Our data-centre customers run patch cords between 48-port switches and patch panels in 19-inch racks, and the cords end up hanging in front of the equipment.
We need a 3U horizontal cable manager with a cover, to be screwed to the front of the rack between those units.

1. It fits an EIA-310 rack, 3U: 482.6 mm wide, no more than 133.35 mm high, M6 screws in columns 465.1 mm apart and rows 120.65 mm apart. Everything behind the rails' front face passes between posts 450 mm apart.
2. It reaches no more than 180 mm in front of the rails' front face, where the rack door closes, and no more than 10 mm behind it.
3. It takes up to 96 Cat 6A cords of 7.5 mm from above and below. All of them may leave by one end. A cord is laid in sideways with its plugs on, can turn at a 30 mm radius inside, and stays in when the cover is off.
4. Some cords go through to the rear of the rack, with plugs 12 mm wide already fitted. These passages must limit bypass air, used or unused.
5. It carries 10 kg of cable, spread over its length, without permanent set and without sagging out of its own 3U.
6. The cover hides the cords. It opens upward or downward, stays open by itself and comes right off, all without tools. One hand frees an edge with 10 to 40 N.
7. It weighs less than 2 kg, so that one technician can hold it while driving the rack screws.
8. Plastics are rated UL 94 V-0. The product is black and is used indoors.
9. We plan for 20,000 a year. It is a middle-priced product: cost matters, but a cover that rattles or falls off would lose us the customer.

**Design reasoning**

## What the cords ask for

Ninety-six cords of 7.5 mm have a section of 96 × 44.2 = 4,240 mm². Loose cords fill about half of a channel, so I need about 8,500 mm². The 10 kg is 100 N on the lower row. The cover must release at either long edge and hinge on the other, so both edges need the same joint.

The layout is a flat back panel on the rails, two rows of fingers reaching forward, and a cover on the finger tips. Both ends stay open.

| Question | Chosen | Alternative | Why it loses |
|---|---|---|---|
| Fingers | 20 single mouldings | Steel fingers folded out of the panel | Two 150 mm rows need a blank about 430 mm high, and cords would lie on sheared edges |
| | | One moulded comb a row | A mould for a part some 440 mm long; one broken finger scraps the row |
| Cover joint | Snap clips on pins at both edges | Fixed hinge and latch | Opens one way only |
| | | Lift-off cover on hooks | Does not stay open on the rack |
| Rear passages | Opposed brushes | Rubber flaps | A flap lifted by one cable leaves a gap beside it |

## Finger length and pitch

Both rows stand 2 mm inside the panel's height, to have room to sag. Between opposite finger roots the channel is 132.55 − 2 × (2 + 19) = 90.5 mm high. The tip needs about 43 mm for the hinge and the cord retainers, and the foot takes 3 mm. A 140 mm finger would just give the area. I make it 150 mm: 103 × 90.5 = 9,300 mm², or 45% full.

Ten fingers a row at 44.45 mm pitch give nine slots about 33 mm wide. The hinge pins narrow each entry to 9 mm, which a 7.5 mm cord passes freely.

Behind the pins, each finger carries two curved horns. Neighbouring horns stand 2.5 mm apart, spring aside for a cord and close behind it. Their ends curl inward so that a cord can also come out. I estimate 3 N in and 5 N out, still to be tested.

## Carrying 10 kg on a panel full of holes

Each lower finger takes 10 N. If all of it lies at the horns, 106 mm out, the moment just beyond the screw boss is 10 × 89 = 890 N mm. The channel section there has a modulus of about 265 mm³, so the stress is about 3.4 MPa, which is small for PC-ABS. The screw pulls 10 × 106 / 7.45 = 142 N, with about 9 mm of full thread in the boss.

The soft place is the panel strip beside the two 164 × 58 mm openings. Both long edges are folded to the rear, and the steel is 2.5 mm thick. I estimate that the strip twists 0.74 degrees. Twist goes with the cube of thickness, so 2 mm steel would twist 0.74 × 1.25³ = 1.4 degrees and drop a finger 2.5 mm at 100 mm out. The 3.4 mm free there would take that, but 2 mm steel would sink the pins, 145.5 mm out, by 2.5 × 145.5 / 100 = 3.6 mm, and the clips' mouths take in only 2.8 mm.

With 2.5 mm steel I estimate that the 10 kg lowers the finger's knee, 100 mm out, by 1.6 mm and the pins by 2.4 mm. This is why the rows stand 2 mm inside the panel's height. The panel leaves another 0.4 mm and the finger's outer edge falls 1 mm toward the knee, so 3.4 mm is free there. The pins lie 8 mm in from the outer edge and the clips reach 7.5 mm beyond them, so the lower clips have 0.4 + 2 + 8 − 7.5 = 2.9 mm free. Rows at the panel's full height would have 1.4 mm at the knee for a drop of 1.55 mm, and 0.9 mm at the clips for 2.3 mm.

A lug on each finger lies over the folded edge, so one screw is enough and the finger cannot turn about it. The 4.8 mm hole gives the 4.2 mm screw play for the lug to seat.

## A hinge that is also the latch

Each finger tip has a pin on both sides, 7 mm round with flats 6 mm apart. Four clips on the cover each grip the pins of two neighbouring fingers. The jaws' mouth is 5.1 mm, so each jaw springs (6 − 5.1) / 2 = 0.45 mm to let go. Pull one edge and its two clips release, while the other two become the hinge. Pull both and the cover is off.

While the cover swings, the pins' round spreads each jaw (7 − 6) / 2 = 0.5 mm and brakes it. At 180 degrees the jaws drop onto the flats again and hold the cover upright, off the equipment above. Pushed on to 215 degrees, it meets the ends of the arms.

The cover's edge swings over the pins and down behind them, so each arm has a notch there. At the stop the edge lies 10.6 mm below the axis and the notch's floor 12 mm. The horns sit lower still.

The cover is 1.5 mm aluminium and weighs 0.24 kg. Steel of 1 mm would weigh 0.47 kg and be slightly less stiff (210 × 1³ against 70 × 1.5³).

## Closing the rear openings

Two strip brushes face each other across each opening, with 0.2 mm between their tips. They are 172 mm long and overlap the opening by 4 mm at each end. The holders' round noses stand 0.5 mm inside the opening and keep cords off its long sheared edges at the rear. The short edges stay uncovered, and cords can rub on them. They need an edge strip, which isn't in the model yet.

## Materials and processes at 20,000 a year

| Piece | Count | Material | Process | What it asks of the shape |
|---|---|---|---|---|
| Back panel | 1 | Steel DC01, 2.5 mm | Progressive die, powder coat | One bend radius, reliefs at the flange ends, holes clear of bends, M3 threads masked |
| Finger | 20 | PC-ABS V-0 | Injection moulding, one slide for the seat and screw pilot | 2.4 mm walls, channel open along the pull, 1 degree draft |
| Cover | 1 | Aluminium 5052-H32, 1.5 mm | Compound die, powder coat | Flat, round corners, windows well inside the edge |
| Hinge clip | 4 | Acetal | Injection moulding, opening along the hinge axis | Section that only shrinks from mid-width outward, so jaws and barb have no undercut |
| Brush holder | 4 | Aluminium 6063-T6 | Extruded, sawn, drilled, anodised, crimped | One open section with even walls |

One finger serves both rows, turned over, so one design covers 400,000 pieces a year.

Bought parts are four strip brushes with V-0 nylon bristles, twenty black 4.2 × 16 thread-forming screws and eight M3 × 4 pan-head screws. The rack screws belong to the installation.

## Order of assembly

1. Slide each brush into its holder and crimp it.
2. Screw the four holders to the panel's rear while it is clear.
3. Set the fingers on the panel and screw them from behind.
4. Push the clips over the cover's edges until their barbs lock in its windows.
5. Press the cover onto the pins and try it both ways.

## Check against the brief

| Need | Verdict |
|---|---|
| 1. Rack fit | Met: 482.6 × 132.55 mm, M6 slots at 465.1 × 120.65 mm, 417 mm wide behind the ears |
| 2. Depth | Met: 160 mm in front of the rail face over the clip pads, 5 mm behind |
| 3. Cords | Room met: 45% full, and a 30 mm turn fits the 90.5 mm height. Retention to be tested |
| 4. Rear passages | Plugs pass between the bristles. Leakage to be tested, together with the open slits above and below the panel, which need foam strips if they pass too much; the seal is not airtight |
| 5. 10 kg, no set | To be tested; the finger's stress is low |
| 5. Stays in its own 3U | Not shown yet for a lasting load. By estimate, when first loaded, the knee drops 1.6 mm and has 3.4 mm free, and the lower clips' pins sink by 2.4 mm where the clips have 2.9 mm free. That leaves 0.5 mm for the fingers' creep, which must be worked out before release; if it needs more, the fingers must be stiffer or the rows stand further in. The sag at both places is still to be measured under the 10 kg |
| 6. Cover | Hiding the cords is met: the cover is 124.5 mm high before a 90.5 mm channel, and as wide as the panel. Two-way opening and removal are built in. Staying open is to be tested, and so is the release force, estimated at 22 N |
| 7. Mass | Met: about 1.7 kg |
| 8. V-0, black | Black met, also by the finger screws behind the panel. V-0 met by the fingers and by the brushes' nylon bristles, which cost more than polypropylene ones that would miss it. V-0 missed by the acetal clips. They need a V-0 plastic, such as a PBT grade; it will cost more, and the jaws' spring, wear and release force must be worked out and tested for it. The model below still has the acetal, and this must be put right before it is released |
| 9. Price, rattle | Price not costed. Rattle to be tested: the clips leave 0.08 mm of play on each coated face of the cover |

Weak spots I accept:

- About 1 N at the free edge tips the upright cover out of its detent.
- The upright cover and its clips stand 133 mm in front of the panel. Equipment above that reaches further, such as a second manager, blocks this position. The cover then opens the other way or comes off.
- Under full load the two rows of pins part by an estimated 2.4 mm. The clips' flared mouths take in 2.8 mm, so creep may add no more than 0.4 mm here.
- The fingers' inner edges have a 3 mm radius and the holders' noses 1 mm. Neither sets a cord's bend, so the installer must leave a loop.
- The M3 × 4 screws pass through 3.5 mm of metal, so their blunt tips stand 0.5 mm proud in the channel.
- The panel's folded edges stand 0.4 + 2 + 2 = 4.4 mm inside the 3U, above and below. Between the fingers' lugs these slits are open, and some air passes there beside the brushes.

design.py (build123d, millimetres) builds the pieces and their assembly, and ends with product, the parts list, where each made piece names the folder of its shop programs. Its other words: bodies: what moves as one, the first standing still; joins: how the copies of a body hold; joints: a tree, each at 0 in the pose drawn; after: joints that move first; holds_by: the pair that keeps a setting, or hand, or load; stops: copies that meet at the end of a range; order: each copy with the way it comes from, and how far; show: about six seconds of the product at work; stands: false if it is held, hung or bolted down; mounted: what a wall, door or bench holds; set: formed after fitting; limbs: a latch, tab or flap that bends as part of its piece; carries: the load of its use; yearly: how many are made in a year; spec: the ratings, loads, sizes and flows of such a product; tools: tool points with their payload.

FILE: design.py
"""3U horizontal cable manager: a steel back panel, two rows of moulded fingers, brush seals and a snap-hinged cover."""
from math import cos, radians, sin, sqrt, tan

from build123d import *


# Rack face: EIA-310, rack 19, 3U, slots for M6
UNIT = 44.45
WIDTH, HEIGHT = 482.6, 3 * UNIT - 0.8
RACK_HOLES = (465.1, 120.65)
RACK_SLOT = (10.5, 7)

# Back panel; its front face is y = 0
PANEL_T, BEND_R = 2.5, 1.25
EAR_R = 1.5
FLANGE_L, FLANGE_DROP, RELIEF = 414, 2, PANEL_T
FLANGE_D, FLANGE_CORNER = 7.5, 1.25  # depth of the rear flanges
ROW_Z = HEIGHT / 2 - 2  # outer edge of both rows of fingers, with room to sag within the 3U
FLANGE_Z = ROW_Z - FLANGE_DROP
BEND_Z = FLANGE_Z - BEND_R - PANEL_T
OPENING, OPENING_R, OPENING_X = (164, 58), 5, 2.5 * UNIT
TIE_SLIT, TIE_SPAN = (6, 2.5), 11  # pairs of slits for cable ties
TIE_X, TIE_Z = [n * UNIT for n in (-4, -2, 2, 4)], 50.5  # two thicknesses from the bend
SCREW_HOLE = 4.8  # with play, so that each finger's lug can seat on the flange
TWIN_HOLE, TWIN_X = 6.6, 210  # the die's pilots; a second unit bolts on here back to back, over the spacers of its kit

# Cover
COVER_H, COVER_T, COVER_R = 124.5, 1.5, 6
WINDOW, WINDOW_DROP = (12.4, 4), 16  # catches the clip's barb

# Hinge: the jaws lie unstrained on two flats of each pin when the cover is shut or upright, and brake it on the round between
PIN_Y, PIN_DROP, COVER_OFF = -145.5, 8, 8.4  # the axis, and from there to the cover's back
PIN_D, PIN_FLATS, PIN_GAP = 7, 6, 9  # a cord passes freely between the ends of two pins
UPRIGHT, OPEN = 180, 215  # the detent and the stop
STOP_ARM = 9.8  # the stop meets the cover's face this far along it from the axis, so that it presses the pins into their seats
PIN_Z = ROW_Z - PIN_DROP
COVER_EDGE = COVER_H / 2 - PIN_Z

# Finger; its outer edge is z = 0, and its seat on the panel y = 0
FINGERS, PITCH = 10, UNIT
FINGER_W, WALL, DRAFT = 11, 2.4, 1
ROOT_H, ARM_H, BELLY_Y, KNEE_Y, KNEE_R, SLOPE = 19, 13, -70, -100, 60, 6
KNEE_DROP = 1
RIM_R = 0.8
BELLY_R, CORE_R = 3, 1
FOOT_W, FOOT_H, FOOT_T, FOOT_R = 17, 20.5, 2.8, 2  # the foot under the lug
SCREW_D, SCREW_L, SCREW_DROP, PILOT_D, PILOT_L, PILOT_LEAD = 4.2, 16, 13.2, 3.4, 15, 1  # boss for a thread-forming screw
NOTCH_DROP, NOTCH_DRAFT, NOTCH_R = 20, 3, 1.5  # the arm ends early, at a notch that the cover's edge swings through
DIP_Y, NECK_T, NECK_R, HOOK_BACK = -113, 5, 4, 1  # neck under the notch, and hook that rises from it
BAR_D, BAR_L, CONE_L, PIN_END = 8, 20.6, 1.3, 0.6  # the bar's coned ends lead a clip onto the pins
PIN_CORE, PIN_CORE_X = (8.5, 2), 11.5
HORN_Y, HORN_H, HORN_CURL, CORD_GAP = -116, 5, 25, 2.5  # two springy horns keep the cords behind the cover's swing
HORN_Z = -NOTCH_DROP - 0.5

# Hinge clip; its origin lies on the hinge axis
CLIP_X, CLIP_TOP = 3 * PITCH, COVER_EDGE + 1.5
CLIP_W, PAD_H, PAD_T, CLIP_DRAFT = 23, 21, 2, 0.5
PAD_R, PAD_EDGE, BRIDGE_R = 2, 0.7, 1.5
SLOT_PLAY, LEG_T, LEG_H, LEG_LEAD = 0.15, 1.5, 15, 1  # the play takes the cover's coat
BARB_W, BARB_L, BARB_H, BARB_SINK, BARB_PLAY = 11.2, 4, 0.9, 0.2, 0.45
JAW_T, JAW_SLIT, JAW_TIP = 1.6, 1.75, (15, 0.8)  # the jaws narrow toward their tips, to find the gap between two bars
MOUTH, LIP_R, FLARE, FLARE_L = 5.1, 3.5, 40, 3.3  # the flare takes in a pin that lies 2.8 off
LEG_Y = -COVER_OFF + SLOT_PLAY + LEG_T
SPREAD = 4  # degrees that a jaw bends on the round of the pins

# Brush seal
BRUSH_L, TUFT_PITCH, TUFT = 172, 2, (0.95, 0.8)
TUFT_ROWS, TIP_GAP = 1, 0.2
SPINE = (3, 4)  # crimped back of the strip brush
HOLDER_T, HOLDER_H, HOLDER_LIP, HOLDER_CRIMP = 1, 16, 0.5, 0.4  # the channel is extruded wider and deeper by the crimp
HOLDER_Z, HOLDER_R = OPENING[1] / 2 - 0.5, 1  # its round nose keeps cords off the opening's sheared rear edge
FIX_D, FIX_L, FIX_HOLE, FIX_SPAN, FIX_RISE = 3, 4, 3.4, 2 * PITCH, 11.5  # two M3 screws into the tapped panel

FINGER_X = [(i - (FINGERS - 1) / 2) * PITCH for i in range(FINGERS)]
FIX_X = [side * OPENING_X + end * FIX_SPAN / 2 for side in (-1, 1) for end in (-1, 1)]
SLIT_X = [x + side * TIE_SPAN / 2 for x in TIE_X for side in (-1, 1)]
SCREW_Z, FIX_Z = ROW_Z - SCREW_DROP, HOLDER_Z + FIX_RISE


def both_rows(xs, z):
    return [(x, side * z) for side in (1, -1) for x in xs]


def on_stop(arm):
    """The point (y, z) of a finger that the open cover's face meets, so far along it from the hinge axis."""
    face, lean = COVER_OFF + COVER_T, radians(OPEN - UPRIGHT)
    return PIN_Y + face * cos(lean) + arm * sin(lean), arm * cos(lean) - face * sin(lean) - PIN_DROP


def on_slope(y):
    """The point (y, z) of a finger's rims, beyond the knee."""
    return y, (y - KNEE_Y) * tan(radians(SLOPE)) - KNEE_DROP


NOTCH_Y, STOP_Z = on_stop(STOP_ARM)


def make_panel():
    ear_w = (WIDTH - FLANGE_L) / 2 - RELIEF
    with BuildPart() as panel:
        with BuildSketch(Plane.XZ):
            Rectangle(WIDTH - ear_w, 2 * BEND_Z)
            with GridLocations(WIDTH - ear_w, 0, 2, 1):
                RectangleRounded(ear_w, HEIGHT, EAR_R)
            with GridLocations(FLANGE_L + RELIEF, 2 * BEND_Z, 2, 2):
                SlotOverall(2 * RELIEF, RELIEF, rotation=90, mode=Mode.SUBTRACT)
            with GridLocations(*RACK_HOLES, 2, 2):
                SlotOverall(*RACK_SLOT, mode=Mode.SUBTRACT)
            with GridLocations(2 * OPENING_X, 0, 2, 1):
                RectangleRounded(*OPENING, OPENING_R, mode=Mode.SUBTRACT)
            with Locations(both_rows(SLIT_X, TIE_Z)):
                SlotOverall(*TIE_SLIT, rotation=90, mode=Mode.SUBTRACT)
            with Locations(both_rows(FINGER_X, SCREW_Z)):
                Circle(SCREW_HOLE / 2, mode=Mode.SUBTRACT)
            with Locations(both_rows(FIX_X, FIX_Z)):
                Circle(FIX_D / 2, mode=Mode.SUBTRACT)
            with GridLocations(2 * TWIN_X, 0, 2, 1):
                Circle(TWIN_HOLE / 2, mode=Mode.SUBTRACT)
        extrude(amount=-PANEL_T)
        # Both long edges are folded to the rear.
        with BuildSketch(Plane.YZ):
            with Locations((FLANGE_D, 0)):
                RectangleRounded(2 * FLANGE_D, 2 * FLANGE_Z, BEND_R + PANEL_T)
                RectangleRounded(2 * (FLANGE_D - PANEL_T), 2 * (FLANGE_Z - PANEL_T), BEND_R, mode=Mode.SUBTRACT)
            Rectangle(2 * FLANGE_D, HEIGHT, mode=Mode.INTERSECT)
            Rectangle(2 * FLANGE_D, 2 * BEND_Z, mode=Mode.SUBTRACT)
        extrude(amount=FLANGE_L / 2, both=True)
        fillet(panel.edges().filter_by(Axis.Z).group_by(Axis.Y)[-1], FLANGE_CORNER)
    return panel.part


def make_notch():
    """The room between a finger's hook and its stop; the bar is cut back for it."""
    hook_y, lean = PIN_Y + HOOK_BACK, tan(radians(NOTCH_DRAFT))
    corners = [(NOTCH_Y - (NOTCH_DROP + STOP_Z) * lean, -NOTCH_DROP), (hook_y, -NOTCH_DROP)]
    with BuildPart() as notch:
        with BuildSketch(Plane.YZ) as side:
            Polygon(on_stop(2 * STOP_ARM), (NOTCH_Y, STOP_Z), *corners, (hook_y - NOTCH_DROP * lean, 0), align=None)
            for corner, radius in zip(corners, (NECK_R, NOTCH_R)):
                fillet(side.vertices().sort_by_distance(corner)[0], radius)
        extrude(amount=FINGER_W, both=True)
        with BuildSketch(Plane.XY.offset(-NOTCH_DROP - 1)), Locations((0, PIN_Y)):
            Rectangle(FINGER_W - 0.5, 4 * NOTCH_DROP)
        extrude(amount=2 * NOTCH_DROP, taper=-NOTCH_DRAFT, mode=Mode.INTERSECT)
    return notch.part


def horn_bow(width):
    """Both horns in plan: one bow through the neck, curled in at its ends so that a cord comes out again."""
    return SlotArc(CenterArc((0, HORN_Y), (PITCH - CORD_GAP - WALL) / 2, 180 - HORN_CURL, 180 + 2 * HORN_CURL), width)


def make_finger():
    boss_end, neck, sill = -PILOT_L - WALL, -NOTCH_DROP - NECK_T, NOTCH_R / 3 - NOTCH_DROP
    front = PIN_Y + HOOK_BACK - NECK_T
    knees = [(KNEE_Y, -KNEE_DROP), (BELLY_Y, -ARM_H)]
    nose = [on_slope(PIN_Y), (front + (neck + PIN_DROP) * tan(radians(DRAFT)), -PIN_DROP)]
    dip = [(front, neck), (NOTCH_Y + WALL, neck), (DIP_Y, -ARM_H)]
    with BuildPart() as finger:
        # Arm: deepest at the root, falling from the knee on, and dipping under the notch
        with BuildSketch(Plane.YZ) as side:
            Polygon((0, 0), knees[0], *nose, *dip, knees[1], (0, -ROOT_H), align=None)
            for corners, radius in ((knees, KNEE_R), (dip[:1], NOTCH_R + NECK_T), (dip[1:], NECK_R)):
                fillet([side.vertices().sort_by_distance(corner)[0] for corner in corners], radius)
        extrude(amount=FINGER_W / 2, both=True)
        with BuildSketch(Plane.XZ):
            Trapezoid(FINGER_W, 1 - neck, 90 - DRAFT, rotation=180, align=(Align.CENTER, Align.MIN))
        extrude(amount=-PIN_Y + BAR_D, mode=Mode.INTERSECT)
        for z, radius in ((-ROOT_H, BELLY_R), (0, RIM_R)):
            fillet([finger.edges().sort_by_distance((x, BELLY_Y / 2, z))[0] for x in (-FINGER_W, FINGER_W)], radius)
        # Foot on the panel's face, and lug over its flange
        with BuildPart() as foot:
            with BuildSketch(), Locations((0, FLANGE_D)):
                Rectangle(FOOT_W, FLANGE_D + FOOT_T, align=(Align.CENTER, Align.MAX))
            extrude(amount=-FOOT_H, taper=DRAFT)
            fillet(foot.edges().filter_by(Axis.Y).group_by(Axis.Z)[0], FOOT_R)
            fillet(foot.faces().sort_by(Axis.Y)[0].edges() + foot.edges().filter_by(Axis.Y).group_by(Axis.Z)[-1], RIM_R)
            with BuildSketch(Plane.YZ), Locations((0, -FLANGE_DROP)):
                RectangleRounded(2 * FLANGE_D, 2 * FOOT_H, BEND_R, align=(Align.MIN, Align.MAX))
            extrude(amount=FOOT_W, both=True, mode=Mode.SUBTRACT)
        # Bar with coned ends, and on each side a hinge pin with two flats
        with BuildPart() as head:
            with Locations(Plane.YZ * Pos(PIN_Y, -PIN_DROP)):
                Cylinder(PIN_D / 2, PITCH - PIN_GAP)
                chamfer(head.edges().filter_by(GeomType.CIRCLE), PIN_END)
                Box(2 * PIN_D, PIN_FLATS, PITCH, mode=Mode.INTERSECT)
            with BuildPart() as bar, Locations(Plane.YZ * Pos(PIN_Y, -PIN_DROP)):
                Cylinder(BAR_D / 2, BAR_L)
                chamfer(bar.edges().filter_by(GeomType.CIRCLE), CONE_L)
        add(make_notch(), mode=Mode.SUBTRACT)
        # Horns, which spring aside for a cord and close behind it
        with BuildPart() as horns:
            with BuildSketch(Plane.XY.offset(HORN_Z)):
                horn_bow(WALL)
            extrude(amount=-HORN_H, taper=DRAFT)
            fillet(horns.faces().filter_by(Axis.Z).edges(), RIM_R)
        fillet(finger.edges(Select.NEW), RIM_R)
        # The arm is cored by a channel, the root by a pocket over the screw boss, and each pin by a slot.
        with BuildPart(mode=Mode.SUBTRACT) as core:
            with BuildSketch(), Locations((0, boss_end)):
                RectangleRounded(FINGER_W - 2 * WALL, boss_end - NOTCH_Y + 2 * NECK_R, CORE_R, align=(Align.CENTER, Align.MAX))
            extrude(amount=neck, taper=DRAFT)
            with BuildSketch(Plane.YZ) as floor:
                Polygon((0, WALL), (NOTCH_Y - NECK_T, WALL), (NOTCH_Y - NECK_T, sill), (NOTCH_Y + 2.5 * WALL, sill),
                        (DIP_Y - 1, WALL - ARM_H), (BELLY_Y, WALL - ARM_H), (0, WALL - ROOT_H), align=None)
                fillet(floor.vertices().filter_by_position(Axis.X, NOTCH_Y, BELLY_Y), CORE_R)
            extrude(amount=FINGER_W, both=True, mode=Mode.INTERSECT)
            with BuildSketch(), Locations((0, boss_end / 2)):
                RectangleRounded(FINGER_W - 2 * WALL, PILOT_L - WALL, CORE_R)
            extrude(amount=SCREW_D - SCREW_DROP, taper=DRAFT)
            fillet([e for e in core.edges() if max(v.Z for v in e.vertices()) < -PIN_DROP and abs(e.center().X) > 1], WALL / 4)
        with BuildSketch(), Locations((-PIN_CORE_X, PIN_Y), (PIN_CORE_X, PIN_Y)):
            SlotOverall(*PIN_CORE)
        extrude(amount=WALL - PIN_FLATS / 2 - PIN_DROP, taper=DRAFT / 2, mode=Mode.SUBTRACT)
        for d, depth, taper in ((PILOT_D, PILOT_L, DRAFT / 2), (SCREW_D, PILOT_LEAD, 30)):
            with BuildSketch(Plane.XZ), Locations((0, -SCREW_DROP)):
                Circle(d / 2)
            extrude(amount=depth, taper=taper, mode=Mode.SUBTRACT)
    return finger.part


def make_cover():
    with BuildPart() as cover:
        with BuildSketch(Plane.XZ):
            RectangleRounded(WIDTH, COVER_H, COVER_R)
            with GridLocations(2 * CLIP_X, COVER_H - 2 * WINDOW_DROP, 2, 2):
                RectangleRounded(*WINDOW, COVER_T / 2, mode=Mode.SUBTRACT)
        extrude(amount=COVER_T)
    return cover.part


def make_clip():
    back, front = -COVER_OFF + SLOT_PLAY, -COVER_OFF - COVER_T - SLOT_PLAY
    face, top, seat = front - PAD_T, CLIP_TOP, PIN_FLATS / 2
    jaw, flat_end, flare = seat + JAW_T, sqrt(PIN_D**2 - PIN_FLATS**2) / 2, Vector(1, 0).rotate(Axis.Z, FLARE)
    crest = Vector(flat_end + sqrt(LIP_R**2 - (LIP_R + MOUTH / 2 - seat) ** 2), MOUTH / 2)
    lip_end = crest + Vector(flare.Y, 1 - flare.X) * LIP_R
    tip = lip_end + flare * FLARE_L
    catch = COVER_EDGE - WINDOW_DROP + WINDOW[1] / 2 - BARB_PLAY
    with BuildPart() as clip:
        with BuildSketch(Plane.YZ) as section:
            # Two jaws, each with a flat seat, a round lip and a flare, and a stop rib between them
            with BuildLine():
                Polyline(lip_end, tip, tip + (0, JAW_TIP[1]), (lip_end.X - JAW_T / 2, jaw), (LEG_Y, jaw), (LEG_Y, 0), (flat_end, 0), (flat_end, seat))
                ThreePointArc((flat_end, seat), crest, lip_end)
            make_face()
            mirror(about=Plane.XZ)
            with Locations((LEG_Y, 0)), GridLocations(0, PIN_FLATS - JAW_SLIT, 1, 2):
                SlotOverall(JAW_SLIT - LEG_Y, JAW_SLIT, align=(Align.MIN, Align.CENTER), mode=Mode.SUBTRACT)
            with BuildSketch(mode=Mode.SUBTRACT):
                Circle(PIN_D / 2)
                Rectangle(PIN_D, PIN_FLATS, mode=Mode.INTERSECT)
            # Pad, bridge and leg straddle the cover's edge.
            Polygon((face, top), (face, top - PAD_H), (front, top - PAD_H), (front, COVER_EDGE), (back, COVER_EDGE), (back, top - LEG_H + LEG_T),
                    (back + LEG_LEAD, top - LEG_H), (LEG_Y, top - LEG_H), (LEG_Y, top), align=None)
            fillet(section.vertices().group_by(Axis.Y)[-1].sort_by(Axis.X)[0], BRIDGE_R)
            fillet([section.vertices().sort_by_distance((LEG_Y, z))[0] for z in (-jaw, jaw)], JAW_T / 2)
        extrude(amount=CLIP_W / 2, both=True, taper=CLIP_DRAFT)
        corners = [e for e in clip.edges().filter_by(Axis.Y) if e.center().Z < top - PAD_H + 1 and abs(e.center().X) > 1]
        fillet(corners, PAD_R)
        fillet([e for e in clip.edges() if e.center().Y < face + 0.2 and abs(e.center().X) > CLIP_W / 2 - 0.01], PAD_EDGE)
        # The jaws narrow from the axis to their tips.
        with BuildSketch():
            Polygon((CLIP_W / 2, 0), (CLIP_W / 2, tip.X), (JAW_TIP[0] / 2, tip.X), align=None)
            mirror(about=Plane.YZ)
        extrude(amount=top, both=True, mode=Mode.SUBTRACT)
        # Barb that locks in the cover's window
        with BuildSketch(Plane.YZ):
            Polygon((front - BARB_SINK, catch), (front - BARB_SINK, catch - BARB_L), (front + BARB_H, catch - BARB_H), (front + BARB_H, catch), align=None)
        extrude(amount=BARB_W / 2, both=True)
    return clip.part


def holder_section(gap=0):
    """The h-shaped section: a leg on the panel and a lipped channel with a round nose, gap wider and deeper than the brush."""
    a, b = HOLDER_T, HOLDER_T + SPINE[0] + gap
    c, lip, floor = b + HOLDER_T, HOLDER_T - gap, HOLDER_T + SPINE[1]
    with BuildSketch() as section:
        Polygon((0, -gap), (a + HOLDER_LIP, -gap), (a + HOLDER_LIP, lip), (a, lip), (a, floor), (b, floor), (b, lip), (b - HOLDER_LIP, lip),
                (b - HOLDER_LIP, -gap), (c, -gap), (c, floor + a), (a, floor + a), (a, HOLDER_H), (0, HOLDER_H), align=None)
        nose = section.vertices().group_by(Axis.Y)[0].sort_by(Axis.X)
        fillet([nose[0], nose[-1]], HOLDER_R)
    return section.sketch


def make_holder(gap=0):
    with BuildPart() as holder:
        with BuildSketch(Plane.YZ):
            add(holder_section(gap))
        extrude(amount=BRUSH_L / 2, both=True)
        with Locations(Plane.XZ * Pos(0, FIX_RISE)):
            with GridLocations(FIX_SPAN, 0, 2, 1):
                Hole(FIX_HOLE / 2)
    return holder.part


def make_brush():
    # Strip brush: its bristles stand as two staggered rows of tufts
    with BuildPart() as brush:
        Box(BRUSH_L, *SPINE, align=(Align.CENTER, Align.CENTER, Align.MIN))
        with BuildSketch():
            with Locations([(side * TUFT_PITCH / 4, side * TUFT_ROWS / 2) for side in (-1, 1)]):
                with GridLocations(TUFT_PITCH, 0, BRUSH_L // TUFT_PITCH, 1):
                    Rectangle(*TUFT)
        extrude(amount=TIP_GAP / 2 - HOLDER_Z - HOLDER_T)
    return brush.part


def make_screw():
    # Pan-head thread-forming screw 4.2 x 16
    with BuildPart() as screw:
        with BuildSketch(Plane.XZ):
            Polygon((0, -SCREW_L), (0.4, -SCREW_L), (SCREW_D / 2, 3.4 - SCREW_L), (SCREW_D / 2, 0), (4, 0), (4, 2), (2.6, 3.5), (0, 3.5), align=None)
        revolve(axis=Axis.Z)
        with BuildSketch(Plane.XY.offset(3.5)):
            Rectangle(4.4, 0.9)
            Rectangle(0.9, 4.4)
        extrude(amount=-2, mode=Mode.SUBTRACT)
    return screw.part


def make_holder_screw():
    # ISO 7045 M3 x 4
    with BuildPart() as screw:
        with BuildSketch(Plane.XZ):
            Polygon((0, -FIX_L), (1.15, -FIX_L), (FIX_D / 2, 0.35 - FIX_L), (FIX_D / 2, 0), (2.8, 0), (2.8, 1.1), (1.6, 2.4), (0, 2.4), align=None)
        revolve(axis=Axis.Z)
        with BuildSketch(Plane.XY.offset(2.4)):
            Rectangle(3, 0.7)
            Rectangle(0.7, 3)
        extrude(amount=-1.5, mode=Mode.SUBTRACT)
    return screw.part


def copies(name, last, first=1):
    return [f"{name}-{n}" for n in range(first, last + 1)]


def jaw_limb(n, side):
    """Each jaw springs aside about its root as it rides over the pins; side 1 is the outer one."""
    row, x = (1, 1, -1, -1)[n - 1], (-CLIP_X, CLIP_X)[(n - 1) % 2]
    low, high = sorted((side * PIN_FLATS / 3, side * PIN_DROP))
    return {"name": f"{'outer' if side > 0 else 'inner'} jaw {n}", "of": f"Hinge clip-{n}", "box": [[-CLIP_W, LEG_Y + JAW_SLIT / 2, low], [CLIP_W, 2 * PIN_D, high]],
            "at": [row * x, PIN_Y + LEG_Y, HEIGHT / 2 + row * (PIN_Z + side * (PIN_FLATS + JAW_T) / 2)], "axis": [row * side, 0, 0], "range": [0, SPREAD]}


def jaws(upper, lower):
    return {f"{side} jaw {n}": upper if n < 3 else lower for n in range(1, 5) for side in ("outer", "inner")}

if __name__ == "__main__":
    panel, finger, cover, clip = make_panel(), make_finger(), make_cover(), make_clip()
    holder, brush, screw, holder_screw = make_holder(), make_brush(), make_screw(), make_holder_screw()
    middle = Pos(0, 0, HEIGHT / 2)
    rows = [middle, middle * Rot(0, 180, 0)]  # the lower row is the upper one turned over
    rearward = Rot(-90, 0, 0)
    seals = [row * Pos(x, PANEL_T, HOLDER_Z) for row in rows for x in (-OPENING_X, OPENING_X)]
    assembly = Compound(children=[
        middle * panel,  # Back panel-1
        *[row * Pos(x, 0, ROW_Z) * finger for row in rows for x in FINGER_X],  # Finger
        *[row * Pos(x, PANEL_T, SCREW_Z) * rearward * screw for row in rows for x in FINGER_X],  # Finger screw
        *[seal * holder for seal in seals],  # Brush holder
        *[seal * Pos(0, HOLDER_T + SPINE[0] / 2, HOLDER_T) * brush for seal in seals],  # Brush strip
        *[row * Pos(x, PANEL_T + HOLDER_T, FIX_Z) * rearward * holder_screw for row in rows for x in FIX_X],  # Holder screw
        middle * Pos(0, PIN_Y - COVER_OFF, 0) * cover,  # Cover-1
        *[row * Pos(x, PIN_Y, PIN_Z) * clip for row in rows for x in (-CLIP_X, CLIP_X)],  # Hinge clip
    ])

product = {
    "name": "3U horizontal cable manager with cover",
    "yearly": 20000,
    "pieces": {
        "Back panel": {"folder": "back_panel", "material": "steel DC01", "finish": "#202124 paint"},
        "Finger": {"folder": "finger", "material": "PC-ABS V0", "finish": "black plastic"},
        "Cover": {"folder": "cover", "material": "aluminium 5052-H32", "finish": "#2a2b2f paint"},
        "Hinge clip": {"folder": "hinge_clip", "material": "acetal (POM)", "finish": "black plastic"},
        "Brush holder": {"folder": "brush_holder", "material": "aluminium 6063-T6", "finish": "black anodised aluminium", "set": True},
        # The nylon bristles are folded over a wire and crimped in a steel back
        "Brush strip": {"bought": f"strip brush, {SPINE[0]} mm back, 30 mm PA66 V-0 bristles, {BRUSH_L} long", "material": "PA66 V0", "finish": "black plastic", "grams": 17},
        "Finger screw": {"bought": "TAPPING 4.2x16", "finish": "blackened steel"},
        "Holder screw": {"bought": "ISO7045 M3x4", "finish": "blackened steel"},
    },

    "bodies": {"frame": ["Back panel-1"], "cover": ["Cover-1", *copies("Hinge clip", 4)]},
    "joins": [
        *[[f"Brush strip-{n}", f"Brush holder-{n}", "crimp"] for n in range(1, 5)],
        *[[clip, "Cover-1", "snap"] for clip in copies("Hinge clip", 4)],
    ],
    # The pins themselves spread the jaws as the cover is pulled, pushed or swung; no hand works them first
    # Both lower clips hold it shut, each catching behind two pins, and both upper ones hold it upright on the flats
    "joints": [{"name": "cover", "type": "hinge", "on": "frame", "moves": "cover", "at": [0, PIN_Y, HEIGHT / 2 + PIN_Z], "axis": [-1, 0, 0], "range": [0, OPEN],
                "after": jaws(SPREAD, SPREAD), "holds_by": ["Hinge clip-3", "Finger-12"]}],
    # Shut, the stop ribs of both lower clips meet their pins; pushed on past upright, its face lies on the ends of all ten arms
    "stops": [{"joint": "cover", "at": 0, "between": ["Hinge clip-3", "Finger-12"]}, {"joint": "cover", "at": OPEN, "between": ["Cover-1", "Finger-2"]}],
    "limbs": [jaw_limb(n, side) for n in range(1, 5) for side in (1, -1)],
    "order": [
        {"put": ["Back panel-1"]},
        *[step for n in range(1, 5) for step in (
            {"group": f"seal {n}", "steps": [{"put": [f"Brush holder-{n}"]}, {"put": [f"Brush strip-{n}"], "from": [1, 0, 0], "travel": BRUSH_L + 5}]},
            {"put": [f"@seal {n}"], "from": [0, 1, 0], "travel": 15})],
        {"put": copies("Holder screw", 8), "from": [0, 1, 0], "travel": 10},
        {"put": copies("Finger", 20), "from": [0, -1, 0], "travel": 15},
        {"put": copies("Finger screw", 20), "from": [0, 1, 0], "travel": 20},
        {"group": "door", "steps": [
            {"put": ["Cover-1"]},
            {"put": copies("Hinge clip", 2), "from": [0, 0, 1], "travel": 25},
            {"put": copies("Hinge clip", 4, 3), "from": [0, 0, -1], "travel": 25}]},
        {"put": ["@door"], "from": [0, -1, 0], "travel": 20},
    ],
    "show": [
        {"move": jaws(SPREAD, SPREAD), "seconds": 0.3},
        {"move": {"cover": 4}, "seconds": 0.3},
        {"move": {"cover": UPRIGHT, **jaws(SPREAD, 0)}, "seconds": 2},
        {"move": jaws(0, 0), "seconds": 0.2},
        {"move": {"cover": UPRIGHT}, "seconds": 0.6},
        {"move": jaws(SPREAD, 0), "seconds": 0.2},
        {"move": {"cover": 4, **jaws(SPREAD, SPREAD)}, "seconds": 2},
        {"move": {"cover": 0}, "seconds": 0.3},
        {"move": jaws(0, 0), "seconds": 0.3},
    ],
    "carries": [{"on": copies("Finger", 20, 11), "newtons": 100}],  # 5 kg of cable a side
    "stands": False,
    "mounted": ["Back panel-1"],
    # For a swap the cover is pulled off first; the four rack screws take a driver and belong to the installation
    "spec": {"size": [WIDTH, 165.1, HEIGHT], "mates": [["Back panel-1", "rack 19 3U"]], "swap": {"pull": [0, -1, 0], "grip": "Finger-5", "tools": True}},
}
